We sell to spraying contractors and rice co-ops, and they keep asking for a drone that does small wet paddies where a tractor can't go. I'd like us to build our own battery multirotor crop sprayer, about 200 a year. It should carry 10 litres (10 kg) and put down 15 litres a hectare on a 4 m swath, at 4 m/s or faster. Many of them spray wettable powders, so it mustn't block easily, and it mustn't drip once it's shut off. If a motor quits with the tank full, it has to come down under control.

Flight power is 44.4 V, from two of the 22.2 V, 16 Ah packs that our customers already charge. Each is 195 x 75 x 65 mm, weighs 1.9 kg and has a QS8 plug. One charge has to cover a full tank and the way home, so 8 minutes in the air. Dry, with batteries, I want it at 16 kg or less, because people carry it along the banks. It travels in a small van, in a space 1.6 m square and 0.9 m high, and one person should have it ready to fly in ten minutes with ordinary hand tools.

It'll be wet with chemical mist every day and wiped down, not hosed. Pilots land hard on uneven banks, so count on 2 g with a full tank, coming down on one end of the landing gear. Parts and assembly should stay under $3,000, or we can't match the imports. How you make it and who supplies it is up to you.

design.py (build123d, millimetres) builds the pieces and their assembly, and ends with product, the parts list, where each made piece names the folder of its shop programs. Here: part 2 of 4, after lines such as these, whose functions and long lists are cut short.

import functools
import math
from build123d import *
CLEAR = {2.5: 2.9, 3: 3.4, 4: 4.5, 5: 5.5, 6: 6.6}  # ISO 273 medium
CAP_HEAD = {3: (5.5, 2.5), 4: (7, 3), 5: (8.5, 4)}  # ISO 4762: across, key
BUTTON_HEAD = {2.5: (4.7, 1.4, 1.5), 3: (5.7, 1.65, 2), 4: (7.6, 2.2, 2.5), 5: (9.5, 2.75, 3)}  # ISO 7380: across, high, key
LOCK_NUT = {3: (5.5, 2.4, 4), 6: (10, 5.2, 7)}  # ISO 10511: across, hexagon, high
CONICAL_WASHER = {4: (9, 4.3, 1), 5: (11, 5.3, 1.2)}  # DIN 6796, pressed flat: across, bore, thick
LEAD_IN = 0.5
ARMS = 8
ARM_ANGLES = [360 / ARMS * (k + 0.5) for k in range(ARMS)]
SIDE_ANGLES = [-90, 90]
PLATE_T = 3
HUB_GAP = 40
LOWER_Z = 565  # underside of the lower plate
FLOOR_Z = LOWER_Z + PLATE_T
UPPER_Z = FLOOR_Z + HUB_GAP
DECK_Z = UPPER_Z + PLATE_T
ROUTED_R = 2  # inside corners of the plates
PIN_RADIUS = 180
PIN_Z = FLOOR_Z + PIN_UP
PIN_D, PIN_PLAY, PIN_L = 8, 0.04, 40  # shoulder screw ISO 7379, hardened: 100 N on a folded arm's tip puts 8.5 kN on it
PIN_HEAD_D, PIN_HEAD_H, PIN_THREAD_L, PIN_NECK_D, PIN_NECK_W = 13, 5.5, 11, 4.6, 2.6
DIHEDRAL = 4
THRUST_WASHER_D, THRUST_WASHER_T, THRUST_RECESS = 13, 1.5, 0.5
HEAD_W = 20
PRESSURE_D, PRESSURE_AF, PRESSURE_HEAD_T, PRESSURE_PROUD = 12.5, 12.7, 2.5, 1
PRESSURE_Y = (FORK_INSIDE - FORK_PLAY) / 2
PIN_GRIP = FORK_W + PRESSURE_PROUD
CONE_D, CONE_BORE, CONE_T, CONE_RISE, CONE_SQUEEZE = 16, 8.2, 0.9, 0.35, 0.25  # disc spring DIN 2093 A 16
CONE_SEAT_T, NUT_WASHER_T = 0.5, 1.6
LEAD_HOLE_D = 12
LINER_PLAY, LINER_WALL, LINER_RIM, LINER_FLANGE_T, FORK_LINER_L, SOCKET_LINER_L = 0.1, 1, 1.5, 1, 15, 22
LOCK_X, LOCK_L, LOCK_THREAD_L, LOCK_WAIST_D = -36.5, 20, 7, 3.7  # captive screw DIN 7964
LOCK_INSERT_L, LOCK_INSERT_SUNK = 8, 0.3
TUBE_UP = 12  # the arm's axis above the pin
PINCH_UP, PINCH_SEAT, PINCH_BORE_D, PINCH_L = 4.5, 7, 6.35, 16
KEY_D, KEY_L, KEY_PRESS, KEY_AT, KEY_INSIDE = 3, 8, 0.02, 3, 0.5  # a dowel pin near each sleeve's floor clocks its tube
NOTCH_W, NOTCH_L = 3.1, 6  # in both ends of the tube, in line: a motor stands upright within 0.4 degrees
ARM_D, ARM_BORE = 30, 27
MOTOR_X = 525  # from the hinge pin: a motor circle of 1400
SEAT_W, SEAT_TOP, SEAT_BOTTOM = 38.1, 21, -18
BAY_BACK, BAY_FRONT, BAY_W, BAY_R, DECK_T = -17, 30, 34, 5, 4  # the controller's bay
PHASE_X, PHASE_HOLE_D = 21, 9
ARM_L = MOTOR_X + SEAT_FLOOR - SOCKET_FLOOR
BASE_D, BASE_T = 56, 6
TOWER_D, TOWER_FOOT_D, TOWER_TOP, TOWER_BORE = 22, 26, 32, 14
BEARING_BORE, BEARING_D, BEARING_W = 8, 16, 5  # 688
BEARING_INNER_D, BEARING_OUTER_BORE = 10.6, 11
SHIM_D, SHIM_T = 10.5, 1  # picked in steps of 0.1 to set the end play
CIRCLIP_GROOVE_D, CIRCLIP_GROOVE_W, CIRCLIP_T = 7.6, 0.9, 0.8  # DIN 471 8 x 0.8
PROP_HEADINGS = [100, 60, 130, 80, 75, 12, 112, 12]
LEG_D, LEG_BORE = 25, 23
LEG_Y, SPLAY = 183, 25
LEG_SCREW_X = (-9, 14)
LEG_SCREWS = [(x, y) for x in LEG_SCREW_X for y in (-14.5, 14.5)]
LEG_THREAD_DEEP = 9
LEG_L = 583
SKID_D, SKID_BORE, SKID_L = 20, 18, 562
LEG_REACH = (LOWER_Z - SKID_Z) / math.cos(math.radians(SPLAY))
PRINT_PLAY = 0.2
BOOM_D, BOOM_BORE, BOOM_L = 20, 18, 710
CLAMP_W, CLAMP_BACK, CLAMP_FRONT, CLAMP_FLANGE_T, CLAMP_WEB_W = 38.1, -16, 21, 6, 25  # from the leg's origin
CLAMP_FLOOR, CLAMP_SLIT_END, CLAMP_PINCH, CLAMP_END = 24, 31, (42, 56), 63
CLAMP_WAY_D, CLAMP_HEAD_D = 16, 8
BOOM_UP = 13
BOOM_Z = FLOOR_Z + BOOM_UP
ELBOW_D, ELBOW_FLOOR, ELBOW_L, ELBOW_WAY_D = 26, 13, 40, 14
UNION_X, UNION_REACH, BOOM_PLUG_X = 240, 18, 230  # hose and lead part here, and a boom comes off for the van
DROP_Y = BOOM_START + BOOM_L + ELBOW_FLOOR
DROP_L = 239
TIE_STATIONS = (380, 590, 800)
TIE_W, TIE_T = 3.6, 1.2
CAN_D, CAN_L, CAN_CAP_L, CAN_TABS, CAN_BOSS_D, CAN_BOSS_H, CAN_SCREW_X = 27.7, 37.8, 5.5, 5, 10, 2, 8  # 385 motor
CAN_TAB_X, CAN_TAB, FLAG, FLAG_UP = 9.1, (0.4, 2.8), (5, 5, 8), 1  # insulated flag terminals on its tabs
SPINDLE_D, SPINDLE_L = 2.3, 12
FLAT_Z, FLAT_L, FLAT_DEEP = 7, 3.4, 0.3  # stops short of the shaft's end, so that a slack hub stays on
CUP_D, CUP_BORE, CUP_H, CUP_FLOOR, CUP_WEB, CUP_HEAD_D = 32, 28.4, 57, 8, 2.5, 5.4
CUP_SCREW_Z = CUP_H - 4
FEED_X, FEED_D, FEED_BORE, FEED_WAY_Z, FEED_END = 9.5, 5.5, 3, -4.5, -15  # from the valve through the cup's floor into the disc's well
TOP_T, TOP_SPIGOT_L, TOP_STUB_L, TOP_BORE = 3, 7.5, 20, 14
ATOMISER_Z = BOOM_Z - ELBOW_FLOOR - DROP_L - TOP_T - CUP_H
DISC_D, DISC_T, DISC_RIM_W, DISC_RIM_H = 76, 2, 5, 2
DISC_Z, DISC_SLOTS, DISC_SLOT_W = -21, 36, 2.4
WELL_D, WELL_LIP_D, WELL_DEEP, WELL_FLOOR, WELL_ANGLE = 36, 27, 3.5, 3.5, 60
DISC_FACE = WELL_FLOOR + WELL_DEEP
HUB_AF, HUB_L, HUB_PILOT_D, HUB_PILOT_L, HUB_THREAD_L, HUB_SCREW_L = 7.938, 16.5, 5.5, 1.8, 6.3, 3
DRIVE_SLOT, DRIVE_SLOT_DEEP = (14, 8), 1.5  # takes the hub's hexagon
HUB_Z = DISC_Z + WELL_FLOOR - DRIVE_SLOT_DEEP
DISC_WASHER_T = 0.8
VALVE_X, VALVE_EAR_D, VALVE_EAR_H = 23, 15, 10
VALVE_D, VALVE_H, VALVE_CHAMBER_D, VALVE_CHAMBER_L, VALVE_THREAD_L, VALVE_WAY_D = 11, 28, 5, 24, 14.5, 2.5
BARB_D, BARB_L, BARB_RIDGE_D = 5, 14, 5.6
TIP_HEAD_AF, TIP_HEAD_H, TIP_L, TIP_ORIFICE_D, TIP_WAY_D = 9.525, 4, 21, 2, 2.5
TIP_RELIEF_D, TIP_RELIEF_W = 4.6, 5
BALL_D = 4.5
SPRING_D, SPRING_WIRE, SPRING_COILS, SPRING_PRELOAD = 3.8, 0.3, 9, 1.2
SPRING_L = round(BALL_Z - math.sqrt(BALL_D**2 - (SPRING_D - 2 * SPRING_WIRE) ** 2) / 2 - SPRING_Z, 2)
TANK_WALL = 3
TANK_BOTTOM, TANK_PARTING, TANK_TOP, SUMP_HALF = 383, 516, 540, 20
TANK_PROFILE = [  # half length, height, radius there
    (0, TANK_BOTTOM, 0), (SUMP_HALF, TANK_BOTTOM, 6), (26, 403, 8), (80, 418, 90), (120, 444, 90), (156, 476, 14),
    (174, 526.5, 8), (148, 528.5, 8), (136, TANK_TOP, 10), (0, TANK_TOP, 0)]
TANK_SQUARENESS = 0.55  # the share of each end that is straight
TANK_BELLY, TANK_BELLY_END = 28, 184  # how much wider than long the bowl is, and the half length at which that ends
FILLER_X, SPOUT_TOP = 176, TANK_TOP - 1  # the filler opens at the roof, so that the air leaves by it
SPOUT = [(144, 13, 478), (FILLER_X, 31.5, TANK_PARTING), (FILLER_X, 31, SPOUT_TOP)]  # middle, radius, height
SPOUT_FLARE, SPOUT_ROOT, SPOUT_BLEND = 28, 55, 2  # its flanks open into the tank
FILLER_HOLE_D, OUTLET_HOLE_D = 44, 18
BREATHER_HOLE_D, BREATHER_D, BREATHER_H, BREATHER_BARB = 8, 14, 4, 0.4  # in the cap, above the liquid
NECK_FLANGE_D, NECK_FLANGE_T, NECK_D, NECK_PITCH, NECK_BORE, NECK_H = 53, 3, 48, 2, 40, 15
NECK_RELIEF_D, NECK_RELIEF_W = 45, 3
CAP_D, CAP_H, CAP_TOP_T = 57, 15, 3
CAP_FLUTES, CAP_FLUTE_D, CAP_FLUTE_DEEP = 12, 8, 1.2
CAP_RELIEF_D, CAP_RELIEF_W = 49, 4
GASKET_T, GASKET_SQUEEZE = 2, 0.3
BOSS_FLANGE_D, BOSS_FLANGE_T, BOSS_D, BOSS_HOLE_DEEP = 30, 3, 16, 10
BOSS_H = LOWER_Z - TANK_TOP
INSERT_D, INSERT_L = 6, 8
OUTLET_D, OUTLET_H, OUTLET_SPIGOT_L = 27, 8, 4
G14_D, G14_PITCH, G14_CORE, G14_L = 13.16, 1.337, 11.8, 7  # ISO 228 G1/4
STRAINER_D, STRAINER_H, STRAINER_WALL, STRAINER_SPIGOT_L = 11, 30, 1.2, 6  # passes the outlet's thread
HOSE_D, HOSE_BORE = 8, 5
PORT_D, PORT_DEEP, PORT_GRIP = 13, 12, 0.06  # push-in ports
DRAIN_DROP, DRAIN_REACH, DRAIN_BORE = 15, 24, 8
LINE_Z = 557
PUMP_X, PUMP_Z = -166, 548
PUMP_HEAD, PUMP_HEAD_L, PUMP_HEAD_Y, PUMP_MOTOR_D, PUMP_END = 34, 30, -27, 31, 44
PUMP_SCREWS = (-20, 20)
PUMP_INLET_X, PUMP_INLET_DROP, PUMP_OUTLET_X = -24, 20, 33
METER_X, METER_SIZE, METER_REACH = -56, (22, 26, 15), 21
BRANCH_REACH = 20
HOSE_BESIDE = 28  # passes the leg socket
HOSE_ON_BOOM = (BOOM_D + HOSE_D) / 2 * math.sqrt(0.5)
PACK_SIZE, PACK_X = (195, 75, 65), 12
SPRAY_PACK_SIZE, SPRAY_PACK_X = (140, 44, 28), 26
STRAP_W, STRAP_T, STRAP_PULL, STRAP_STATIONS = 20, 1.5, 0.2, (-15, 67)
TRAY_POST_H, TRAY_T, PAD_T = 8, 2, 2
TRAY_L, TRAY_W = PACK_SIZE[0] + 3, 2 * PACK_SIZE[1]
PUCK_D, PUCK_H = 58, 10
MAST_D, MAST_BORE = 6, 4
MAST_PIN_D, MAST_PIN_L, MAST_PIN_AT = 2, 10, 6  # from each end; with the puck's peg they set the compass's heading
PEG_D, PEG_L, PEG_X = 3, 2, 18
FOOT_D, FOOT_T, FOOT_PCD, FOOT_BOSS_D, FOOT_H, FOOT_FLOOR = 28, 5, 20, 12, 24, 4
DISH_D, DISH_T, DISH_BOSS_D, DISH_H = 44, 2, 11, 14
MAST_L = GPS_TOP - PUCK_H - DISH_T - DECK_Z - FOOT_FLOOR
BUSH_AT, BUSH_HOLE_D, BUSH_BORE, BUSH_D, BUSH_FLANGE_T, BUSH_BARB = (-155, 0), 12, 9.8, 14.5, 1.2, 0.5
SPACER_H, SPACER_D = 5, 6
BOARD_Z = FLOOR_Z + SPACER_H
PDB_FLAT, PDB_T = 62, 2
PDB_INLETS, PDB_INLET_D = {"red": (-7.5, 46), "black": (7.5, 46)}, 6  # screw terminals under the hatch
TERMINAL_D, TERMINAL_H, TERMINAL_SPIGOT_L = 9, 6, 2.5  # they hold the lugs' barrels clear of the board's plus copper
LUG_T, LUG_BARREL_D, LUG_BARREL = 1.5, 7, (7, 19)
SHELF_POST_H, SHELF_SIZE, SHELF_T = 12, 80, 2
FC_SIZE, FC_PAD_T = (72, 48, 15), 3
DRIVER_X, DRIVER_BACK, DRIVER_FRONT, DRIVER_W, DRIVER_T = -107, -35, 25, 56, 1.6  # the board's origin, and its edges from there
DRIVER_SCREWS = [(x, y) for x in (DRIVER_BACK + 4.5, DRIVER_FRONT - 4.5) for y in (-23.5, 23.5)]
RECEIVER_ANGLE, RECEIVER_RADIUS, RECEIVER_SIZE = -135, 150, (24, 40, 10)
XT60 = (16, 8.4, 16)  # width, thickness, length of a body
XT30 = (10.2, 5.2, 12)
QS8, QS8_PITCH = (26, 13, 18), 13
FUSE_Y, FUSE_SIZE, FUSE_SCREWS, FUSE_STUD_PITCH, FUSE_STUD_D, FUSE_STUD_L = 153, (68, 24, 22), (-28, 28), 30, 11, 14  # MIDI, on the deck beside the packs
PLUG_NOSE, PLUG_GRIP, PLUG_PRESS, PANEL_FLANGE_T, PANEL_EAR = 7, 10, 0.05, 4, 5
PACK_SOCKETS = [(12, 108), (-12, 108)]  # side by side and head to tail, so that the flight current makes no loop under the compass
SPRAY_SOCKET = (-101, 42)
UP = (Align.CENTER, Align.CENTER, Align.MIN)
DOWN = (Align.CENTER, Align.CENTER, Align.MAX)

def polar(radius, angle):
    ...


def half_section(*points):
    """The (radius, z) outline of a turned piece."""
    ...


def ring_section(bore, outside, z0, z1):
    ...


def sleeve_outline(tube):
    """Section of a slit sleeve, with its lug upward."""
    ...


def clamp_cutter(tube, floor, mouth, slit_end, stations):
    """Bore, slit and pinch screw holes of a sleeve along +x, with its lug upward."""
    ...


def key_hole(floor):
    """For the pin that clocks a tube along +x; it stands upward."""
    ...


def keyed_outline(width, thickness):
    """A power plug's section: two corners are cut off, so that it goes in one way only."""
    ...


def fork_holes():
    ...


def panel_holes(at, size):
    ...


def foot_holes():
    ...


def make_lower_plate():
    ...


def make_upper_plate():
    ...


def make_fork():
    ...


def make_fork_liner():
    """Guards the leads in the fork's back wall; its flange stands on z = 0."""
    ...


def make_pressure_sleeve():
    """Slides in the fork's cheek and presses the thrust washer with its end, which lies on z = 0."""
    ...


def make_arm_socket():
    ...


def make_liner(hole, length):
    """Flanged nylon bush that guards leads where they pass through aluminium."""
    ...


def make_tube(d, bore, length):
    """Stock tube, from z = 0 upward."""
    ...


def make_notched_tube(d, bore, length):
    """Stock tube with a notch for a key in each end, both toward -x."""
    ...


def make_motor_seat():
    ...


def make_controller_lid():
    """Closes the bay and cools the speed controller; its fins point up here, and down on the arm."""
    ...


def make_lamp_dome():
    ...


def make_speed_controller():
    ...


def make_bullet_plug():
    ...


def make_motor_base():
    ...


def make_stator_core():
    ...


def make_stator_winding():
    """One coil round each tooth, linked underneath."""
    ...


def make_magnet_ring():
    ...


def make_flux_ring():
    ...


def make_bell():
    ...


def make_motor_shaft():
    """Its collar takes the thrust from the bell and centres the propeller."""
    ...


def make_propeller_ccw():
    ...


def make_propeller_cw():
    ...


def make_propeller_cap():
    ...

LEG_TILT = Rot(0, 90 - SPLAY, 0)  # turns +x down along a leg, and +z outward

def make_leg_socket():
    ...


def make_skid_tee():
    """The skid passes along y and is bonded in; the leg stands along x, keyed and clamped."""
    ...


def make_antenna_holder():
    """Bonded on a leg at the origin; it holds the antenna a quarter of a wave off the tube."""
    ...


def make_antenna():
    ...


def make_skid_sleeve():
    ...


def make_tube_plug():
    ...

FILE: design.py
# ================================================================ booms and atomisers
def make_boom_clamp():
    """Stands between the plates over a leg, whose moment it passes to both; its sleeve holds the boom."""
    with BuildPart() as clamp:
        with BuildSketch(Plane.YZ.offset(CLAMP_BACK)):
            Rectangle(CLAMP_W, CLAMP_FLANGE_T, align=(Align.CENTER, Align.MIN))
            Rectangle(CLAMP_WEB_W, HUB_GAP, align=(Align.CENTER, Align.MIN))
        extrude(amount=CLAMP_FRONT - CLAMP_BACK)
        extrude(Plane.YZ.offset(CLAMP_FRONT) * Pos(0, BOOM_UP) * sleeve_outline(BOOM_D), CLAMP_END - CLAMP_FRONT, dir=(1, 0, 0))
        with Locations((0, 0, BOOM_UP)):
            add(clamp_cutter(BOOM_D, CLAMP_FLOOR, CLAMP_END, CLAMP_SLIT_END, CLAMP_PINCH), mode=Mode.SUBTRACT)
            add(key_hole(CLAMP_FLOOR), mode=Mode.SUBTRACT)
        with Locations(Plane((CLAMP_BACK, 0, BOOM_UP), z_dir=(-1, 0, 0))):
            CounterSinkHole(CLAMP_WAY_D / 2, CLAMP_WAY_D / 2 + 1, CLAMP_FLOOR - CLAMP_BACK + 1, 90)
        with Locations(*[(x, y, HUB_GAP) for x, y in LEG_SCREWS]):
            CounterBoreHole(CLEAR[4] / 2, CLAMP_HEAD_D / 2, HUB_GAP - CLAMP_FLANGE_T)
        with Locations(*[(x, 0, HUB_GAP) for x in LEG_SCREW_X]):
            Hole(4 / 2, LEG_THREAD_DEEP)
    return clamp.part


def make_boom_elbow():
    """The boom comes from -x, the drop tube leaves toward -z."""
    bore = (BOOM_D + PRINT_PLAY) / 2
    bend = ELBOW_FLOOR + 1
    with BuildLine(Plane.XZ) as way:
        FilletPolyline((-ELBOW_L, 0), (0, 0), (0, -ELBOW_L), radius=bend)
    with BuildPart() as elbow:
        with BuildSketch(Plane.YZ.offset(-ELBOW_L)):
            Circle(ELBOW_D / 2)
            Circle(ELBOW_WAY_D / 2, mode=Mode.SUBTRACT)
        sweep(path=way.line)
        for out in ((-1, 0, 0), (0, 0, -1)):
            with Locations(Plane(Vector(out) * ELBOW_L, z_dir=out)):
                Cylinder(bore, ELBOW_L - ELBOW_FLOOR, align=DOWN, mode=Mode.SUBTRACT)
                Cone(bore, bore + 0.8, 0.8, align=DOWN, mode=Mode.SUBTRACT)
        with Locations((-ELBOW_FLOOR, 0, BOOM_BORE / 2)):  # key, in the boom's notch
            Box(NOTCH_L - NOTCH_W / 2, NOTCH_W - 2 * PRINT_PLAY, 2, align=(Align.MAX, Align.CENTER, Align.MIN))
    return elbow.part


def make_atomiser_top():
    stub, spigot, c = (BOOM_BORE - 0.15) / 2, (CUP_BORE - PRINT_PLAY) / 2, LEAD_IN
    with BuildPart() as top:
        revolve(half_section(
            (TOP_BORE / 2, -TOP_SPIGOT_L), (spigot - c, -TOP_SPIGOT_L), (spigot, c - TOP_SPIGOT_L), (spigot, 0), (CUP_D / 2, 0), (CUP_D / 2, 1), (CUP_D / 2 - 2, TOP_T),
            (stub, TOP_T), (stub, TOP_T + TOP_STUB_L - c), (stub - c, TOP_T + TOP_STUB_L), (TOP_BORE / 2, TOP_T + TOP_STUB_L)))
        with Locations(Plane((0, 0, CUP_SCREW_Z - CUP_H), z_dir=(0, 1, 0))):
            Hole(2.5 / 2)
    return top.part


def make_atomiser_cup():
    with BuildPart() as cup:
        with BuildSketch(Plane.XY.offset(-CUP_FLOOR)) as floor:
            Circle(CUP_D / 2)
            with Locations((VALVE_X / 2, 0)):
                SlotCenterToCenter(VALVE_X, VALVE_EAR_D)
            fillet([v for v in floor.vertices() if 0 < v.X < CUP_D / 2], 5)
        extrude(amount=CUP_FLOOR + VALVE_EAR_H)
        Cylinder(CUP_BORE / 2, VALVE_EAR_H, align=UP, mode=Mode.SUBTRACT)
        revolve(half_section((CUP_BORE / 2, 0), (CUP_D / 2, 0), (CUP_D / 2, CUP_H), (CUP_BORE / 2 + LEAD_IN, CUP_H), (CUP_BORE / 2, CUP_H - LEAD_IN)))
        Hole((CAN_BOSS_D + PRINT_PLAY) / 2)
        with Locations((0, -CAN_SCREW_X), (0, CAN_SCREW_X)):
            Hole(CLEAR[2.5] / 2)
        with BuildSketch(Plane.XY.offset(-CUP_WEB)):  # one recess for both screw heads, open to the shaft's hole
            SlotCenterToCenter(2 * CAN_SCREW_X, CUP_HEAD_D, rotation=90)
        extrude(amount=CUP_WEB - CUP_FLOOR, mode=Mode.SUBTRACT)
        with Locations((FEED_X, 0, FEED_END)):
            Cylinder(FEED_D / 2, -FEED_END - CUP_FLOOR, align=UP)
            Cylinder(FEED_BORE / 2, FEED_WAY_Z - FEED_END + FEED_BORE / 4, align=UP, mode=Mode.SUBTRACT)
        with Locations(Plane((FEED_X, 0, FEED_WAY_Z), z_dir=(1, 0, 0))):
            Cylinder((FEED_BORE - PRINT_PLAY) / 2, VALVE_X - FEED_X, align=UP, mode=Mode.SUBTRACT)
        with Locations((VALVE_X, 0)):
            Hole(CLEAR[6] / 2)
            Cylinder((VALVE_D + 2 * PRINT_PLAY) / 2, VALVE_EAR_H, align=UP, mode=Mode.SUBTRACT)
        with Locations(Plane((0, 0, CUP_SCREW_Z), z_dir=(0, 1, 0))):
            Hole(CLEAR[2.5] / 2)
    return cup.part


def make_atomiser_motor():
    """Its front is at z = 0, and its shaft points up here and down on the boom."""
    with BuildPart() as motor:
        Cylinder(CAN_D / 2, CAN_L - CAN_CAP_L, align=DOWN)
        fillet(motor.edges().sort_by(Axis.Z)[-1], 0.9)
        with Locations((0, 0, CAN_CAP_L - CAN_L)):
            Cylinder((CAN_D - 1) / 2, CAN_CAP_L, align=DOWN)
        Cylinder(CAN_BOSS_D / 2, CAN_BOSS_H, align=UP)
        Cylinder(SPINDLE_D / 2 + 0.02, 2 * CAN_BOSS_H + 2, mode=Mode.SUBTRACT)
        with Locations((0, 0, -CAN_L)):
            Cylinder(CAN_BOSS_D / 2, CAN_TABS / 2, align=DOWN)
            with Locations((-CAN_TAB_X, 0), (CAN_TAB_X, 0)):
                Box(*CAN_TAB, CAN_TABS, align=DOWN)
        with Locations((-CAN_SCREW_X, 0), (CAN_SCREW_X, 0)):
            Hole(2.5 / 2, 3)
    return motor.part


def make_atomiser_shaft():
    r, inner_end = SPINDLE_D / 2, -CAN_BOSS_H - 0.9
    with BuildPart() as shaft:
        revolve(half_section((0, inner_end), (r, inner_end), (r, SPINDLE_L - 0.2), (r - 0.2, SPINDLE_L), (0, SPINDLE_L)))
        with Locations((0, -r, FLAT_Z)):
            Box(SPINDLE_D, 2 * FLAT_DEEP, FLAT_L, mode=Mode.SUBTRACT)
    return shaft.part


def make_flag_terminal():
    with BuildPart() as terminal:
        Box(*FLAG, align=UP)
        Box(CAN_TAB[0] - PLUG_PRESS, CAN_TAB[1], CAN_TABS - FLAG_UP, align=UP, mode=Mode.SUBTRACT)
    return terminal.part


def make_disc_hub():
    """A set screw holds it on the shaft's flat. The disc is screwed up against its shoulder, which lies on z = 0."""
    r, c = (HUB_PILOT_D - 0.04) / 2, 0.3
    with BuildPart() as hub:
        extrude(hexagon(HUB_AF), HUB_L)
        revolve(half_section((0, 0), (0, -HUB_PILOT_L), (r - c, -HUB_PILOT_L), (r, c - HUB_PILOT_L), (r, 0)))
        Hole((SPINDLE_D + 0.05) / 2)
        with Locations((0, 0, -HUB_PILOT_L)):
            Cylinder(3 / 2, HUB_THREAD_L, align=UP, mode=Mode.SUBTRACT)
        with Locations(Plane((0, 0, -FLAT_Z - HUB_Z), z_dir=(0, 1, 0))):
            Cylinder(3 / 2, HUB_AF, align=UP, mode=Mode.SUBTRACT)
    return hub.part


def well_radius():
    return WELL_LIP_D / 2 + WELL_DEEP / math.tan(math.radians(WELL_ANGLE))


def make_spray_disc():
    """The liquid spins up in the undercut well, flows over its lip all round, and leaves through the slots of the rim."""
    r, bore, under, rim = DISC_D / 2, HUB_PILOT_D / 2, DISC_FACE - DISC_T, DISC_FACE + DISC_RIM_H
    with BuildPart() as disc:
        revolve(half_section((bore, 0), (WELL_D / 2, 0), (WELL_D / 2, under), (r, under), (r, rim), (r - DISC_RIM_W, rim), (r - DISC_RIM_W, DISC_FACE),
                             (WELL_LIP_D / 2, DISC_FACE), (well_radius(), WELL_FLOOR), (bore, WELL_FLOOR)))
        with BuildSketch(Plane.XY.offset(WELL_FLOOR)):
            SlotOverall(*DRIVE_SLOT)
        extrude(amount=-DRIVE_SLOT_DEEP, mode=Mode.SUBTRACT)
        with Locations((0, 0, DISC_FACE)):
            with PolarLocations(r - DISC_RIM_W / 2, DISC_SLOTS):
                Box(2 * DISC_RIM_W, DISC_SLOT_W, rim, align=UP, mode=Mode.SUBTRACT)
    return disc.part


def make_valve_body():
    top, chamber = VALVE_H + BARB_L, VALVE_CHAMBER_D / 2
    seat = VALVE_CHAMBER_L + (VALVE_CHAMBER_D - VALVE_WAY_D) / 2 / math.tan(math.radians(59))
    with BuildPart() as body:
        revolve(half_section(
            (6 / 2, 0), (VALVE_D / 2, 0), (VALVE_D / 2, VALVE_H - 1), (VALVE_D / 2 - 1, VALVE_H), (BARB_D / 2, VALVE_H), (BARB_D / 2, top - 5), (BARB_RIDGE_D / 2, top - 4),
            (BARB_D / 2 - 0.3, top), (VALVE_WAY_D / 2, top), (VALVE_WAY_D / 2, seat), (chamber, VALVE_CHAMBER_L), (chamber, VALVE_THREAD_L), (6 / 2, VALVE_THREAD_L)))
    return body.part


def make_valve_tip():
    """Clamps the valve on the cup's ear and seats its spring; a hole in its neck meters the flow into the cup's floor."""
    with BuildPart() as tip:
        with BuildSketch():
            RegularPolygon(TIP_HEAD_AF / 2, 6, major_radius=False)
        extrude(amount=-TIP_HEAD_H)
        revolve(half_section((0, 0), (TIP_RELIEF_D / 2, 0), (TIP_RELIEF_D / 2, TIP_RELIEF_W), (6 / 2, TIP_RELIEF_W), (6 / 2, TIP_L - 0.7), (6 / 2 - 0.7, TIP_L), (0, TIP_L)))
        with Locations((0, 0, TIP_L)):
            Hole(TIP_WAY_D / 2, TIP_L - 1)
        with Locations(Plane((0, 0, TIP_RELIEF_W / 2), z_dir=(-1, 0, 0))):
            Cylinder(TIP_ORIFICE_D / 2, TIP_RELIEF_D, align=UP, mode=Mode.SUBTRACT)
    return tip.part


def make_valve_spring():
    return make_tube(SPRING_D, SPRING_D - 2 * SPRING_WIRE, SPRING_L)


def make_ball():
    with BuildPart() as ball:
        Sphere(BALL_D / 2)
    return ball.part


# ================================================================ tank
def tank_section(half, shift):
    """A level section at a point of the profile, and shifted from there into the wall."""
    length = half.X + shift.X
    straight = TANK_SQUARENESS * (half.X - SUMP_HALF / 2)
    belly = TANK_BELLY * math.sin(math.pi * (half.X - SUMP_HALF) / (TANK_BELLY_END - SUMP_HALF))
    with BuildSketch(Plane.XY.offset(half.Y + shift.Y)) as section:
        RectangleRounded(2 * length, 2 * (length + belly), length - straight)
    return section.sketch.face().outer_wire()


@functools.cache
def tank_body(inset):
    """The bowl, lofted stretch by stretch along its profile, with the filler spout; inset from its outside."""
    with BuildLine() as profile:
        FilletPolyline(*[row[:2] for row in TANK_PROFILE], radius=[row[2] for row in TANK_PROFILE[1:-1]])
    stretches = [[tank_section(edge @ s, Vector(-(edge % s).Y, (edge % s).X) * inset) for s in (0, 0.25, 0.5, 0.75, 1)] for edge in Wire(profile.edges()).order_edges()[1:-1]]
    walls = [face for wires in stretches for face in Shell.make_loft(wires).faces()]
    bowl = Solid(Shell([Face(stretches[0][0]), *walls, Face(stretches[-1][-1])])).fix()
    with BuildPart() as spout:
        for (x, radius, z), slant in zip(SPOUT, (1.25, 1.15, 1)):
            r = radius - inset * slant
            flank = polar(r, 90 - SPOUT_FLARE)
            root = (flank[0] - SPOUT_ROOT - radius / 2, flank[1] + (SPOUT_ROOT + radius / 2) * math.tan(math.radians(SPOUT_FLARE)))
            with BuildSketch(Plane.XY.moved(Pos(x - inset * (slant - 1), 0, min(z, SPOUT_TOP - inset)))):
                with BuildLine():
                    Polyline(flank, root, (root[0], -root[1]), (flank[0], -flank[1]))
                    ThreePointArc((flank[0], -flank[1]), (r, 0), flank)
                make_face()
        loft(ruled=True)
        fillet(spout.faces().sort_by(Axis.Z)[-1].edges().sort_by(Axis.X)[1:], 4 - inset)
    return bowl.fuse(spout.part)


def make_tank():
    hollow = tank_body(TANK_WALL)
    creases = [edge for edge in hollow.edges() if TANK_PARTING + 1 < (edge @ 0.5).Z < SPOUT_TOP - 2 * TANK_WALL and SPOUT[1][1] < abs((edge @ 0.5).Y) < SPOUT_ROOT]
    with BuildPart() as tank:
        add(tank_body(0))
        add(hollow.fillet(SPOUT_BLEND, creases), mode=Mode.SUBTRACT)
        with Locations((FILLER_X, 0, SPOUT_TOP)):
            Hole(FILLER_HOLE_D / 2, TANK_WALL + 1)
        with Locations((0, 0, TANK_BOTTOM)):
            Hole(OUTLET_HOLE_D / 2, TANK_WALL + 1)
    return tank.part


def make_breather():
    """Air passes the ports in its head; the membrane behind them, which holds liquid back, isn't drawn."""
    stem, catch, end = (BREATHER_HOLE_D + 0.05) / 2, -CAP_TOP_T - 0.1, -2 * CAP_TOP_T
    with BuildPart() as breather:
        revolve(half_section((0, BREATHER_H), (0, BREATHER_H - 1), (stem - 1.5, BREATHER_H - 1), (stem - 1.5, end), (stem - LEAD_IN, end),
                             (stem + BREATHER_BARB, catch - 0.4), (stem + BREATHER_BARB, catch), (stem, catch), (stem, 0), (BREATHER_D / 2, 0),
                             (BREATHER_D / 2, BREATHER_H - 1), (BREATHER_D / 2 - 1, BREATHER_H)))
        with Locations(Plane.XZ.moved(Pos(0, 0, BREATHER_H / 2))):
            Hole(1)
    return breather.part


def make_filler_neck():
    pilot, c = (FILLER_HOLE_D - 0.2) / 2, 1.3
    relief = NECK_FLANGE_T + NECK_RELIEF_W
    with BuildPart() as neck:
        revolve(half_section(
            (NECK_BORE / 2, -TANK_WALL), (pilot - LEAD_IN, -TANK_WALL), (pilot, LEAD_IN - TANK_WALL), (pilot, 0), (NECK_FLANGE_D / 2, 0), (NECK_FLANGE_D / 2, NECK_FLANGE_T),
            (NECK_RELIEF_D / 2, NECK_FLANGE_T), (NECK_RELIEF_D / 2, relief), (NECK_D / 2, relief), (NECK_D / 2, NECK_H - c), (NECK_D / 2 - c, NECK_H), (NECK_BORE / 2, NECK_H)))
    return neck.part


def make_filler_cap():
    roof = CAP_H - CAP_TOP_T
    with BuildPart() as cap:
        revolve(half_section(
            (NECK_D / 2 + 0.3, 0), (CAP_D / 2, 0), (CAP_D / 2, CAP_H - 1), (CAP_D / 2 - 1, CAP_H), (0, CAP_H), (0, roof),
            (CAP_RELIEF_D / 2, roof), (CAP_RELIEF_D / 2, roof - CAP_RELIEF_W), (NECK_D / 2, roof - CAP_RELIEF_W), (NECK_D / 2, 0.3)))
        with PolarLocations((CAP_D + CAP_FLUTE_D) / 2 - CAP_FLUTE_DEEP, CAP_FLUTES):
            Hole(CAP_FLUTE_D / 2)
        Hole(BREATHER_HOLE_D / 2)
    return cap.part


def make_cap_gasket():
    return make_tube(CAP_RELIEF_D - 0.4, NECK_BORE - 2, GASKET_T)


def make_tank_boss():
    with BuildPart() as boss:
        revolve(half_section((0, 0), (BOSS_FLANGE_D / 2, 0), (BOSS_FLANGE_D / 2, BOSS_FLANGE_T), (BOSS_D / 2 + 3, BOSS_FLANGE_T), (BOSS_D / 2, BOSS_FLANGE_T + 3), (BOSS_D / 2, BOSS_H), (0, BOSS_H)))
        with Locations((0, 0, BOSS_H)):
            Hole(INSERT_D / 2, BOSS_HOLE_DEEP)
    return boss.part


def make_outlet_boss():
    spigot = (OUTLET_HOLE_D - 0.2) / 2
    with BuildPart() as boss:
        revolve(half_section((G14_D / 2, -OUTLET_H), (OUTLET_D / 2 - 1, -OUTLET_H), (OUTLET_D / 2, 1 - OUTLET_H), (OUTLET_D / 2, 0), (spigot, 0),
                             (spigot, OUTLET_SPIGOT_L - LEAD_IN), (spigot - LEAD_IN, OUTLET_SPIGOT_L), (G14_D / 2, OUTLET_SPIGOT_L)))
    return boss.part


def make_strainer():
    """Stands in the drain elbow and comes out with it; its mesh and the ribs of its spigot aren't drawn."""
    r, spigot, w = STRAINER_D / 2, (DRAIN_BORE + PORT_GRIP) / 2, STRAINER_WALL
    with BuildPart() as strainer:
        revolve(half_section((spigot - w, -STRAINER_SPIGOT_L), (spigot - LEAD_IN, -STRAINER_SPIGOT_L), (spigot, 1 - STRAINER_SPIGOT_L), (spigot, 0), (r, 0), (r, STRAINER_H), (0, STRAINER_H),
                             (0, STRAINER_H - w), (r - w, STRAINER_H - w), (r - w, w), (spigot - w, w)))
        with Locations((0, 0, STRAINER_H / 2 + w)):
            with PolarLocations(r, 6):
                Box(4 * w, 3, STRAINER_H - 6 * w, mode=Mode.SUBTRACT)
    return strainer.part


# ================================================================ liquid line
def port(at, way, length):
    """A push-in port whose mouth is at a point: its body, and the room for the hose and the liquid."""
    mouth = Plane(at, z_dir=way).reverse().location
    body = mouth * Cylinder(PORT_D / 2, length, align=UP)
    room = mouth * (Cylinder((HOSE_D - PORT_GRIP) / 2, PORT_DEEP, align=UP) + Cylinder(HOSE_BORE / 2, length, align=UP))
    return body, room


def make_drain_elbow():
    body, room = port((-DRAIN_REACH, 0, -DRAIN_DROP), (-1, 0, 0), DRAIN_REACH)
    with BuildPart() as elbow:
        Cylinder(G14_D / 2, G14_L, align=UP)
        with BuildSketch():
            RegularPolygon(8.5, 6, major_radius=False)
        extrude(amount=-5.5)
        Cylinder(8, DRAIN_DROP + PORT_D / 2 + 1, align=DOWN)
        fillet(elbow.edges().sort_by(Axis.Z)[0], 3)
        add(body)
        add(room, mode=Mode.SUBTRACT)
        with Locations((0, 0, G14_L)):
            Hole(DRAIN_BORE / 2, G14_L + DRAIN_DROP + DRAIN_BORE / 2)
    return elbow.part


def make_pump():
    """Motor and diaphragm head; the shaft lies along y."""
    top, rise, front = LOWER_Z - PUMP_Z, LINE_Z - PUMP_Z, PUMP_HEAD_Y + PUMP_HEAD_L / 2
    ports = [port((PUMP_INLET_X, PUMP_HEAD_Y, -PUMP_INLET_DROP), (0, 0, -1), PUMP_INLET_DROP + rise + 3), port((PUMP_OUTLET_X, PUMP_HEAD_Y, rise), (1, 0, 0), PUMP_OUTLET_X - PUMP_INLET_X)]
    with BuildPart() as pump:
        with BuildSketch(Plane.XZ.offset(-PUMP_HEAD_Y)):
            RectangleRounded(PUMP_HEAD, PUMP_HEAD, 6)
        extrude(amount=PUMP_HEAD_L / 2, both=True)
        with BuildSketch(Plane.XZ.offset(-front)):
            Circle(PUMP_MOTOR_D / 2)
        extrude(amount=front - PUMP_END)
        with Locations((0, PUMP_SCREWS[1], top)):
            Box(16, 14, top / 2, align=DOWN)
        for body, _ in ports:
            add(body)
        with Locations((PUMP_INLET_X, PUMP_HEAD_Y, rise + 3)):
            Cylinder(PORT_D / 2, PORT_D / 2 - 2, align=UP)
        for _, room in ports:
            add(room, mode=Mode.SUBTRACT)
        revolve(pump_rotor_section(0.04, 0.5), Axis.Y, mode=Mode.SUBTRACT)
        with Locations(*[(0, y, top) for y in PUMP_SCREWS]):
            Hole(4 / 2, 6)
    return pump.part


def pump_rotor_section(journal_play, gap):
    """Shaft, armature and the eccentric's bearing, with the room round them."""
    shaft, start, end = 1.5 + journal_play / 2, PUMP_HEAD_Y - 10, PUMP_END
    steps = [(start - journal_play, 0), (start - journal_play, shaft), (PUMP_HEAD_Y - 3 - gap, shaft), (PUMP_HEAD_Y - 3 - gap, 5 + gap), (PUMP_HEAD_Y + 3 + gap, 5 + gap), (PUMP_HEAD_Y + 3 + gap, shaft),
             (-gap, shaft), (-gap, 9.5 + gap), (end - 8 + gap, 9.5 + gap), (end - 8 + gap, shaft), (end + journal_play, shaft), (end + journal_play, 0)]
    with BuildSketch() as section:
        with BuildLine():
            Polyline(*[(r, y) for y, r in steps], close=True)
        make_face()
    return section.sketch


def make_pump_rotor():
    with BuildPart() as rotor:
        revolve(pump_rotor_section(0, 0), Axis.Y)
    return rotor.part


def make_flow_meter():
    ports = [port((way * METER_REACH, 0, 0), (way, 0, 0), METER_REACH) for way in (-1, 1)]
    with BuildPart() as meter:
        with BuildSketch(Plane.XY.offset(LOWER_Z - LINE_Z)):
            RectangleRounded(*METER_SIZE[:2], 5)
        extrude(amount=-METER_SIZE[2])
        add([body for body, _ in ports])
        add([room for _, room in ports], mode=Mode.SUBTRACT)
    return meter.part


def make_hose_tee():
    ports = [port(Vector(way) * BRANCH_REACH, way, BRANCH_REACH) for way in ((-1, 0, 0), (0, 1, 0), (0, -1, 0))]
    with BuildPart() as tee:
        Box(PORT_D + 1, PORT_D + 1, PORT_D + 1)
        add([body for body, _ in ports])
        add([room for _, room in ports], mode=Mode.SUBTRACT)
        Box(HOSE_BORE + 1, HOSE_BORE + 1, HOSE_BORE + 1, mode=Mode.SUBTRACT)
    return tee.part


def make_hose_union():
    ports = [port((way * UNION_REACH, 0, 0), (way, 0, 0), UNION_REACH) for way in (-1, 1)]
    with BuildPart() as union:
        add([body for body, _ in ports])
        add([room for _, room in ports], mode=Mode.SUBTRACT)
    return union.part


def make_hose(*runs):
    """Every other run, from the first on, is straight; those between are curves that leave and meet their neighbours smoothly."""
    heading = lambda run: (Vector(run[1]) - Vector(run[0])).normalized()
    with BuildLine() as way:
        for k, run in enumerate(runs):
            if k % 2 == 0:
                Line(*run)
            else:
                Spline(runs[k - 1][1], *run, runs[k + 1][0], tangents=(heading(runs[k - 1]), heading(runs[k + 1])), tangent_scalars=(1, 1))
    with BuildPart() as hose:
        for stretch in way.edges():
            with BuildSketch(Plane(stretch @ 0, z_dir=stretch % 0)):
                Circle(HOSE_D / 2)
                Circle(HOSE_BORE / 2, mode=Mode.SUBTRACT)
            sweep(path=stretch, clean=False)
    return hose.part


def make_suction_hose():
    z, x, mouth = TANK_BOTTOM - OUTLET_H - DRAIN_DROP, PUMP_X + PUMP_INLET_X, PUMP_Z - PUMP_INLET_DROP
    return make_hose([(PORT_DEEP - DRAIN_REACH, 0, z), (-DRAIN_REACH - 4, 0, z)], [(-80, -8, 372), (-126, -18, 404), (-168, -26, 462)],
                     [(x, PUMP_HEAD_Y, mouth - 4), (x, PUMP_HEAD_Y, mouth + PORT_DEEP)])


def make_pump_hose():
    start, end = PUMP_X + PUMP_OUTLET_X, METER_X - METER_REACH
    return make_hose([(start - PORT_DEEP, PUMP_HEAD_Y, LINE_Z), (start + 2, PUMP_HEAD_Y, LINE_Z)], [], [(end - 2, 0, LINE_Z), (end + PORT_DEEP, 0, LINE_Z)])


def make_link_hose():
    return make_hose([(METER_X + METER_REACH - PORT_DEEP, 0, LINE_Z), (PORT_DEEP - BRANCH_REACH, 0, LINE_Z)])


def make_feed_hose():
    """From the tee outward along +x, past the leg to the union."""
    mouth = UNION_X - UNION_REACH
    return make_hose([(BRANCH_REACH - PORT_DEEP, 0, LINE_Z), (BRANCH_REACH + 4, 0, LINE_Z)], [(130, HOSE_BESIDE - 5, LINE_Z)], [(mouth - 4, HOSE_BESIDE, LINE_Z), (mouth + PORT_DEEP, HOSE_BESIDE, LINE_Z)])


def make_boom_hose():
    """From the union along the boom and down to the valve."""
    y, z, x, barb, mouth = HOSE_ON_BOOM, BOOM_Z - HOSE_ON_BOOM, DROP_Y + VALVE_X, ATOMISER_Z + VALVE_H, UNION_X + UNION_REACH
    return make_hose([(mouth - PORT_DEEP, HOSE_BESIDE, LINE_Z), (mouth + 4, HOSE_BESIDE, LINE_Z)], [],
                     [(TIE_STATIONS[0] - 20, y, z), (TIE_STATIONS[-1] + 20, y, z)], [(x - 70, 19, z - 4), (x - 18, 21, 530), (x - 2, 24, 460), (x, 10, 400)],
                     [(x, 0, barb + CUP_H), (x, 0, barb)])


def make_hose_clip():
    with BuildPart() as clip:
        revolve(ring_section(HOSE_D - 0.2, HOSE_D + 1, 0, 5))
        with Locations((HOSE_D / 2 + 1.2, 0, 0)):
            Box(2, 3, 5, align=UP)
    return clip.part


def make_cable_tie():
    """Round a boom at the origin and the hose beside it, along +x."""
    def loop(grow):
        big, small, apart = BOOM_D / 2 + grow, HOSE_D / 2 + grow, (BOOM_D + HOSE_D) / 2
        c, s = polar(1, math.degrees(math.acos((big - small) / apart)))
        with BuildSketch() as outline:
            with BuildLine():
                ThreePointArc((big * c, big * s), (-big, 0), (big * c, -big * s))
                Line((big * c, -big * s), (apart + small * c, -small * s))
                ThreePointArc((apart + small * c, -small * s), (apart + small, 0), (apart + small * c, small * s))
                Line((apart + small * c, small * s), (big * c, big * s))
            make_face()
        return outline.sketch

    with BuildPart() as tie:
        extrude(loop(TIE_T), TIE_W / 2, both=True)
        with Locations((-BOOM_D / 2 - 2.3, 0, 0)):
            Box(4.6, 6.4, 6.2)
        extrude(loop(0), TIE_W, both=True, mode=Mode.SUBTRACT)
    return tie.part


# ================================================================ packs, GPS and electronics
def make_case(size, corner, edge):
    """A pack or a cased unit that stands on z = 0."""
    with BuildPart() as case:
        with BuildSketch():
            RectangleRounded(*size[:2], corner)
        extrude(amount=size[2])
        fillet(case.faces().sort_by(Axis.Z)[-1].edges(), edge)
    return case.part


def make_pack(size):
    with BuildPart() as pack:
        with BuildSketch(Plane.YZ):
            RectangleRounded(*size[1:], 3, align=(Align.CENTER, Align.MIN))
        extrude(amount=size[0] / 2, both=True)
        fillet([edge for face in pack.faces().filter_by(Axis.X) for edge in face.edges()], 2)
    return pack.part


def make_strap():
    """Round the tray and all three packs; z = 0 is the tray's underside."""
    shoulder = TRAY_T + PAD_T + PACK_SIZE[2]
    side = [(TRAY_W / 2, 0), (TRAY_W / 2 - STRAP_PULL, shoulder - 2), (TRAY_W / 2 - 2, shoulder - STRAP_PULL), (SPRAY_PACK_SIZE[1] / 2 - 2.3, shoulder + SPRAY_PACK_SIZE[2] - STRAP_PULL)]
    with BuildSketch(Plane.YZ) as inside:
        Polygon(*side, *[(-y, z) for y, z in side[::-1]], align=None)
    with BuildPart() as strap:
        extrude(offset(inside.sketch, STRAP_T, mode=Mode.PRIVATE), STRAP_W / 2, both=True)
        with Locations((0, 0, shoulder + SPRAY_PACK_SIZE[2])):
            Box(STRAP_W + 5, 14, STRAP_T + 2, align=UP)  # buckle
        extrude(inside.sketch, STRAP_W, both=True, mode=Mode.SUBTRACT)
    return strap.part


def make_mast_foot():
    with BuildPart() as foot:
        revolve(half_section((0, 0), (FOOT_D / 2, 0), (FOOT_D / 2, FOOT_T - LEAD_IN), (FOOT_D / 2 - LEAD_IN, FOOT_T), (FOOT_BOSS_D / 2 + 1, FOOT_T), (FOOT_BOSS_D / 2, FOOT_T + 1),
                             (FOOT_BOSS_D / 2, FOOT_H - 1), (FOOT_BOSS_D / 2 - 1, FOOT_H), (0, FOOT_H)))
        with Locations((0, 0, FOOT_H)):
            CounterSinkHole((MAST_D + 0.1) / 2, MAST_D / 2 + LEAD_IN, FOOT_H - FOOT_FLOOR, 90)
        with Locations(*foot_holes()):
            Hole(3 / 2)
        with Locations(Plane((0, 0, FOOT_FLOOR + MAST_PIN_AT), z_dir=(0, 1, 0))):
            Hole(MAST_PIN_D / 2)
    return foot.part


def make_mast():
    with BuildPart() as mast:
        add(make_tube(MAST_D, MAST_BORE, MAST_L))
        with Locations(*[Plane((0, 0, z), z_dir=(0, 1, 0)) for z in (MAST_PIN_AT, MAST_L - MAST_PIN_AT)]):
            Hole(MAST_PIN_D / 2)
    return mast.part

def make_mast_dish():
    with BuildPart() as dish:
        revolve(half_section((0, 0), (DISH_BOSS_D / 2 - 1, 0), (DISH_BOSS_D / 2, 1), (DISH_BOSS_D / 2, DISH_H - DISH_T - 4), (DISH_D / 2, DISH_H - DISH_T), (DISH_D / 2, DISH_H), (0, DISH_H)))
        with Locations(Rot(180, 0, 0)):
            CounterSinkHole((MAST_D + 0.1) / 2, MAST_D / 2 + LEAD_IN, DISH_H - DISH_T, 90)
        with Locations(Plane((0, 0, DISH_H - DISH_T - MAST_PIN_AT), z_dir=(0, 1, 0))):
            Hole(MAST_PIN_D / 2)
        with Locations((PEG_X, 0)):
            Hole((PEG_D + 0.1) / 2)
    return dish.part


def make_gps_puck():
    with BuildPart() as puck:
        with BuildSketch(Plane.XZ):
            with BuildLine():
                Polyline((0, PUCK_H), (0, 0), (PUCK_D / 2 - 1, 0), (PUCK_D / 2, 1), (PUCK_D / 2, PUCK_H / 3))
                EllipticalCenterArc((0, PUCK_H / 3), PUCK_D / 2, 2 * PUCK_H / 3, 0, arc_size=90)
            make_face()
        revolve()
        with Locations((PEG_X, 0)):
            Cylinder(PEG_D / 2, PEG_L, align=DOWN)
    return puck.part


def make_flight_controller():
    with BuildPart() as controller:
        add(make_case(FC_SIZE, 4, 1.5))
        with Locations((FC_SIZE[0] / 2, 0, FC_SIZE[2] / 2)):  # motor outputs
            with GridLocations(0, 4.6, 1, ARMS):
                Box(8, 3, 8, mode=Mode.SUBTRACT)
        with Locations((-FC_SIZE[0] / 2, 0, FC_SIZE[2] / 2)):  # power, GPS, receiver, spray, flow
            with GridLocations(0, 8, 1, 5):
                Box(8, 6.5, 4.5, mode=Mode.SUBTRACT)
    return controller.part


def make_fuse_holder():
    """Its cover opens upward; its two shrouded studs pass through the deck."""
    with BuildPart() as holder:
        add(make_case(FUSE_SIZE, 4, 2))
        with GridLocations(FUSE_STUD_PITCH, 0, 2, 1):
            Cylinder(FUSE_STUD_D / 2, FUSE_STUD_L, align=DOWN)
        with Locations(*[(x, 0) for x in FUSE_SCREWS]):
            Hole(4 / 2, 6)
    return holder.part


def make_main_terminal():
    with BuildPart() as terminal:
        Cylinder(TERMINAL_D / 2, TERMINAL_H, align=UP)
        Cylinder((PDB_INLET_D - 0.2) / 2, TERMINAL_SPIGOT_L, align=DOWN)
        Hole(4 / 2)
    return terminal.part


def make_cable_lug():
    """Its palm lies on z = 0, and its barrel points along +y."""
    with BuildPart() as lug:
        with BuildSketch():
            Circle(TERMINAL_D / 2)
            Rectangle(LUG_BARREL_D - 1, LUG_BARREL[0] + 1, align=(Align.CENTER, Align.MIN))
        extrude(amount=LUG_T)
        with Locations(Plane((0, LUG_BARREL[0], LUG_T / 2), z_dir=(0, 1, 0))):
            Cylinder(LUG_BARREL_D / 2, LUG_BARREL[1] - LUG_BARREL[0], align=UP)
        Hole(4.3 / 2)
    return lug.part


def make_socket(size, panel):
    """Its mouth is at z = 0. A panel socket has a flange with two tapped ears."""
    with BuildPart() as socket:
        with BuildSketch():
            RectangleRounded(*size[:2], ROUTED_R if panel else 0.5)
        extrude(amount=-size[2])
        if panel:
            with BuildSketch():
                SlotOverall(size[0] + 4 * PANEL_EAR, size[1] + 4)
            extrude(amount=-PANEL_FLANGE_T)
            with GridLocations(size[0] + 2 * PANEL_EAR, 0, 2, 1):
                Hole(3 / 2)
        extrude(keyed_outline(size[0] - 2, size[1] - 2), -PLUG_NOSE, mode=Mode.SUBTRACT)
    return socket.part


def make_plug(size):
    with BuildPart() as plug:
        extrude(keyed_outline(*size[:2]), PLUG_GRIP)
        extrude(keyed_outline(size[0] - 2 + PLUG_PRESS, size[1] - 2 + PLUG_PRESS), -PLUG_NOSE)
    return plug.part


def make_snap_bush():
    """Lines a cable's hole in a plate and catches under it with four barbed fingers."""
    hole, end = (BUSH_HOLE_D - 0.1) / 2, -PLATE_T - 2.5
    with BuildPart() as bush:
        revolve(half_section((BUSH_BORE / 2, BUSH_FLANGE_T), (BUSH_BORE / 2, end), (hole - 0.2, end), (hole + BUSH_BARB, -PLATE_T - 0.4), (hole + BUSH_BARB, -PLATE_T), (hole, -PLATE_T),
                             (hole, 0), (BUSH_D / 2, 0), (BUSH_D / 2, BUSH_FLANGE_T)))
        with PolarLocations(hole, 4):
            Box(hole, 1.5, -end, align=DOWN, mode=Mode.SUBTRACT)
    return bush.part


# ================================================================ standard parts
def hexagon(across_flats):
    with BuildSketch() as outline:
        RegularPolygon(across_flats / 2, 6, major_radius=False)
    return outline.sketch


def make_cap_screw(d, length):
    across, key = CAP_HEAD[d]
    with BuildPart() as screw:
        revolve(half_section((0, -length), (0.38 * d, -length), (d / 2, 0.12 * d - length), (d / 2, 0), (across / 2, 0), (across / 2, 0.9 * d), (across / 2 - 0.1 * d, d), (0, d)))
        extrude(Pos(0, 0, d) * hexagon(key), -0.55 * d, mode=Mode.SUBTRACT)
    return screw.part


def make_button_screw(d, length):
    across, high, key = BUTTON_HEAD[d]
    with BuildPart() as screw:
        with BuildSketch(Plane.XZ):
            with BuildLine():
                Polyline((0.6 * key, high), (0, high), (0, -length), (0.38 * d, -length), (d / 2, 0.12 * d - length), (d / 2, 0), (across / 2, 0), (across / 2, 0.15 * high))
                RadiusArc((0.6 * key, high), (across / 2, 0.15 * high), 0.6 * across)
            make_face()
        revolve()
        extrude(Pos(0, 0, high) * hexagon(key), -0.65 * high, mode=Mode.SUBTRACT)
    return screw.part


def make_set_screw(length):
    with BuildPart() as screw:
        revolve(half_section((0, -length), (1.15, -length), (1.5, 0.36 - length), (1.5, 0), (0, 0)))
        extrude(hexagon(1.5), -1.2, mode=Mode.SUBTRACT)
    return screw.part


def make_nut(d):
    """With a nylon insert."""
    across, body, high = LOCK_NUT[d]
    with BuildPart() as nut:
        extrude(hexagon(across), body)
        revolve(half_section((0, 0), (0.47 * across, 0), (0.47 * across, 0.9 * high), (0.4 * across, high), (0, high)))
        Hole(d / 2)
    return nut.part


def make_hinge_pin():
    r, c, neck, end = (PIN_D - PIN_PLAY) / 2, 0.3, -PIN_L - PIN_NECK_W, -PIN_L - PIN_THREAD_L
    with BuildPart() as pin:
        revolve(half_section(
            (0, end), (6 / 2 - LEAD_IN, end), (6 / 2, end + LEAD_IN), (6 / 2, neck), (PIN_NECK_D / 2, neck), (PIN_NECK_D / 2, -PIN_L), (r - c, -PIN_L), (r, c - PIN_L), (r, 0),
            (PIN_HEAD_D / 2, 0), (PIN_HEAD_D / 2, PIN_HEAD_H - LEAD_IN), (PIN_HEAD_D / 2 - LEAD_IN, PIN_HEAD_H), (0, PIN_HEAD_H)))
        extrude(Pos(0, 0, PIN_HEAD_H) * hexagon(4), -0.6 * PIN_HEAD_H, mode=Mode.SUBTRACT)
    return pin.part


def make_disc_spring():
    """As fitted."""
    rise = CONE_RISE - CONE_SQUEEZE
    with BuildPart() as spring:
        revolve(half_section((CONE_D / 2, 0), (CONE_D / 2, CONE_T), (CONE_BORE / 2, CONE_T + rise), (CONE_BORE / 2, rise)))
    return spring.part


def make_lock_screw():
    with BuildPart() as screw:
        add(make_cap_screw(5, LOCK_L))
        revolve(ring_section(LOCK_WAIST_D, CLEAR[5], LOCK_THREAD_L - LOCK_L, 0), mode=Mode.SUBTRACT)
    return screw.part


def make_dowel_pin():
    with BuildPart() as pin:
        Cylinder(KEY_D / 2, KEY_L, align=UP)
        chamfer(pin.edges().filter_by(GeomType.CIRCLE), 0.3)
    return pin.part


def make_spring_pin():
    with BuildPart() as pin:
        Cylinder(MAST_PIN_D / 2, MAST_PIN_L)
        chamfer(pin.edges().filter_by(GeomType.CIRCLE), 0.2)
        Hole(0.3 * MAST_PIN_D)
        Box(0.24, MAST_PIN_D, MAST_PIN_L, align=(Align.CENTER, Align.MAX, Align.CENTER), mode=Mode.SUBTRACT)
    return pin.part


def make_standoff(length):
    across = 5.5
    with BuildPart() as post:
        Cylinder(0.59 * across, length, align=UP)
        chamfer(post.edges().filter_by(GeomType.CIRCLE), 0.08 * across)
        with BuildSketch():
            RegularPolygon(across / 2, 6, major_radius=False, rotation=30)
        extrude(amount=length, mode=Mode.INTERSECT)
        Hole(3 / 2)
    return post.part


def make_insert():
    with BuildPart() as insert:
        revolve(ring_section(5, INSERT_D, -INSERT_L, 0))
    return insert.part


def make_circlip():
    inner, lug, band, gap = CIRCLIP_GROOVE_D / 2, 3.2, 1.5, 1.8
    with BuildPart() as ring:
        with BuildSketch():
            with Locations((0, 0.2 * band)):
                Circle(inner + 0.8 * band)
            Rectangle(gap + 4.8, inner + lug, align=(Align.CENTER, Align.MAX))
            Circle(inner + lug, mode=Mode.INTERSECT)
            Circle(inner, mode=Mode.SUBTRACT)
            Rectangle(gap, 2 * (inner + lug), align=(Align.CENTER, Align.MAX), mode=Mode.SUBTRACT)
            with Locations((-2.1, -5.4), (2.1, -5.4)):
                Circle(0.6, mode=Mode.SUBTRACT)
        extrude(amount=CIRCLIP_T)
    return ring.part


# ================================================================ where things stand
FLIP = Rot(180, 0, 0)
ALONG_X = Rot(0, 90, 0)  # turns +z to +x
ALONG_Y = Rot(-90, 0, 0)  # turns +z to +y
RADIALS = [Rot(0, 0, angle) for angle in ARM_ANGLES]
FORKS = [radial * Pos(PIN_RADIUS, 0, PIN_Z) for radial in RADIALS]
# A pin goes in from the side that has no boom clamp beside it
PINS = [fork * Pos(0, PRESSURE_PROUD / 2, 0) * (ALONG_Y * FLIP if (angle + 180 / ARMS) % 180 == 90 else ALONG_Y) for fork, angle in zip(FORKS, ARM_ANGLES)]
SOCKETS = [fork * Rot(0, -DIHEDRAL, 0) for fork in FORKS]
SEATS = [socket * Pos(MOTOR_X, 0, TUBE_UP) for socket in SOCKETS]
MOTORS = [seat * Pos(0, 0, SEAT_TOP) for seat in SEATS]
ROTORS = [motor * Rot(0, 0, heading - angle) for motor, heading, angle in zip(MOTORS, PROP_HEADINGS, ARM_ANGLES)]
ARM_PLUGS = [radial * Pos(PDB_FLAT + PLUG_NOSE - 2, 0, BOARD_Z + PDB_T + XT60[1] / 2) * ALONG_X * Rot(0, 0, 90) for radial in RADIALS]
SIDES = [Rot(0, 0, angle) for angle in SIDE_ANGLES]
LEGS = [side * Pos(LEG_Y, 0, LOWER_Z) * LEG_TILT for side in SIDES]
TEES = [leg * Pos(LEG_REACH, 0, 0) * Rot(0, 0, 180) for leg in LEGS]
SKID_HALVES = [tee * Rot(angle, 0, 0) * ALONG_Y for tee in TEES for angle in (0, 180)]
BOOM_PLUGS = [side * Pos(BOOM_PLUG_X, 0, BOOM_Z + XT30[1] / 2 - math.sqrt(BOOM_BORE**2 - XT30[0] ** 2) / 2) * ALONG_X * Rot(0, 0, 90) for side in SIDES]
ATOMISERS = [side * Pos(DROP_Y, 0, ATOMISER_Z) for side in SIDES]
VALVES = [atomiser * Pos(VALVE_X, 0, 0) for atomiser in ATOMISERS]
PANELS = [Pos(*at, DECK_Z + PANEL_FLANGE_T) * Rot(0, 0, angle) for at, angle in zip((*PACK_SOCKETS, SPRAY_SOCKET), (90, -90, -90))]
PUMP = Pos(PUMP_X, 0, PUMP_Z)
RECEIVER = Rot(0, 0, RECEIVER_ANGLE) * Pos(RECEIVER_RADIUS, 0, FLOOR_Z)
TERMINALS = [Pos(*at, BOARD_Z + PDB_T) for at in PDB_INLETS.values()]


def pinch_places(frame, tube, stations):
    return [frame * Pos(x, PINCH_SEAT, tube / 2 + PINCH_UP) * ALONG_Y for x in stations]


def key_place(frame, floor, bore):
    return frame * Pos(floor + KEY_AT, 0, bore / 2 - KEY_INSIDE)


if __name__ == "__main__":
    fork, socket, seat, lid, pin = make_fork(), make_arm_socket(), make_motor_seat(), make_controller_lid(), make_hinge_pin()
    arm_tube, lamp, esc, bullet, key = make_notched_tube(ARM_D, ARM_BORE, ARM_L), make_lamp_dome(), make_speed_controller(), make_bullet_plug(), make_dowel_pin()
    thrust_washer, fork_liner, socket_liner = make_tube(THRUST_WASHER_D, PIN_D + 0.2, THRUST_WASHER_T), make_fork_liner(), make_liner(LEAD_HOLE_D, SOCKET_LINER_L)
    pressure_sleeve, disc_spring, spring_seat, nut_washer = make_pressure_sleeve(), make_disc_spring(), make_tube(CONE_D, PIN_D + 0.1, CONE_SEAT_T), make_tube(12, 6.4, NUT_WASHER_T)
    lock_screw, lock_insert, conical = make_lock_screw(), make_tube(8, 5, LOCK_INSERT_L), {d: make_tube(*sizes) for d, sizes in CONICAL_WASHER.items()}
    phase_liner = make_liner(PHASE_HOLE_D, DECK_T + BASE_T)
    base, core, winding, magnets, flux_ring = make_motor_base(), make_stator_core(), make_stator_winding(), make_magnet_ring(), make_flux_ring()
    bell, shaft, circlip, shim = make_bell(), make_motor_shaft(), make_circlip(), make_tube(SHIM_D, BEARING_BORE + 0.1, SHIM_T)
    inner_ring, outer_ring = make_tube(BEARING_INNER_D, BEARING_BORE, BEARING_W), make_tube(BEARING_D, BEARING_OUTER_BORE, BEARING_W)
    ccw, cw, prop_cap = make_propeller_ccw(), make_propeller_cw(), make_propeller_cap()
    leg_socket, leg, tee, skid = make_leg_socket(), make_notched_tube(LEG_D, LEG_BORE, LEG_L), make_skid_tee(), make_tube(SKID_D, SKID_BORE, SKID_L)
    sleeve, tube_plug, holder, antenna = make_skid_sleeve(), make_tube_plug(), make_antenna_holder(), make_antenna()
    boom_clamp, boom, elbow, drop = make_boom_clamp(), make_notched_tube(BOOM_D, BOOM_BORE, BOOM_L), make_boom_elbow(), make_tube(BOOM_D, BOOM_BORE, DROP_L)
    top, cup, can, spindle, disc = make_atomiser_top(), make_atomiser_cup(), make_atomiser_motor(), make_atomiser_shaft(), make_spray_disc()
    hub, flag, disc_washer, disc_screw = make_disc_hub(), make_flag_terminal(), make_tube(9, 3.2, DISC_WASHER_T), make_set_screw(HUB_SCREW_L)
    valve, tip, ball, spring = make_valve_body(), make_valve_tip(), make_ball(), make_valve_spring()
    feed_hose, union, boom_hose, hose_clip, tie = make_feed_hose(), make_hose_union(), make_boom_hose(), make_hose_clip(), make_cable_tie()
    boss, insert, washer = make_tank_boss(), make_insert(), make_tube(10, 5.3, 1)
    pack, strap, bush, spacer = make_pack(PACK_SIZE), make_strap(), make_snap_bush(), make_tube(SPACER_D, 3.2, SPACER_H)
    arm_socket, arm_plug, pack_socket, pack_plug = make_socket(XT60, False), make_plug(XT60), make_socket(QS8, True), make_plug(QS8)
    boom_socket, boom_plug, terminal, lug, mast_pin = make_socket(XT30, False), make_plug(XT30), make_main_terminal(), make_cable_lug(), make_spring_pin()
    nut, tray_post, shelf_post = {d: make_nut(d) for d in LOCK_NUT}, make_standoff(TRAY_POST_H), make_standoff(SHELF_POST_H)
    button = {size: make_button_screw(*size) for size in ((2.5, 5), (2.5, 8), (3, 6), (3, 8), (3, 16), (4, 8), (4, 10), (5, 12))}
    cap = {size: make_cap_screw(*size) for size in ((3, 14), (3, 16), (4, 16))}
    bearing_heights = (0, TOWER_TOP - BEARING_W)
    driver_screws = [(DRIVER_X + x, y) for x, y in DRIVER_SCREWS]
    panel_screws = [hole for at in PACK_SOCKETS for hole in panel_holes(at, QS8)] + panel_holes(SPRAY_SOCKET, XT60)

    assembly = Compound(children=[
        Pos(0, 0, LOWER_Z) * make_lower_plate(),  # Lower plate-1
        Pos(0, 0, UPPER_Z) * make_upper_plate(),  # Upper plate-1
        *[place * fork for place in FORKS],  # Fork
        *[Pos(*at, LOWER_Z) * FLIP * button[3, 8] for at in fork_holes()],  # Fork screw
        *[Pos(*at, DECK_Z) * button[3, 8] for at in fork_holes()],  # Fork screw
        *[place * Pos(0, 0, PIN_GRIP / 2 + CONE_SEAT_T + 2 * CONE_T + CONE_RISE - CONE_SQUEEZE) * pin for place in PINS],  # Hinge pin
        *[place * Pos(0, 0, PIN_GRIP / 2 + CONE_SEAT_T + k * CONE_T) * disc_spring for place in PINS for k in (0, 1)],  # Disc spring
        *[place * Pos(0, 0, PIN_GRIP / 2) * spring_seat for place in PINS],  # Spring shim
        *[place * FLIP * Pos(0, 0, PIN_GRIP / 2) * nut_washer for place in PINS],  # Pin washer
        *[place * FLIP * Pos(0, 0, PIN_GRIP / 2 + NUT_WASHER_T) * nut[6] for place in PINS],  # Pin nut
        *[place * Pos(0, PRESSURE_Y, 0) * ALONG_Y * pressure_sleeve for place in FORKS],  # Pressure sleeve
        *[place * Rot(0, 0, angle) * Pos(0, HEAD_W / 2 - THRUST_RECESS, 0) * ALONG_Y * thrust_washer for place in FORKS for angle in (0, 180)],  # Thrust washer
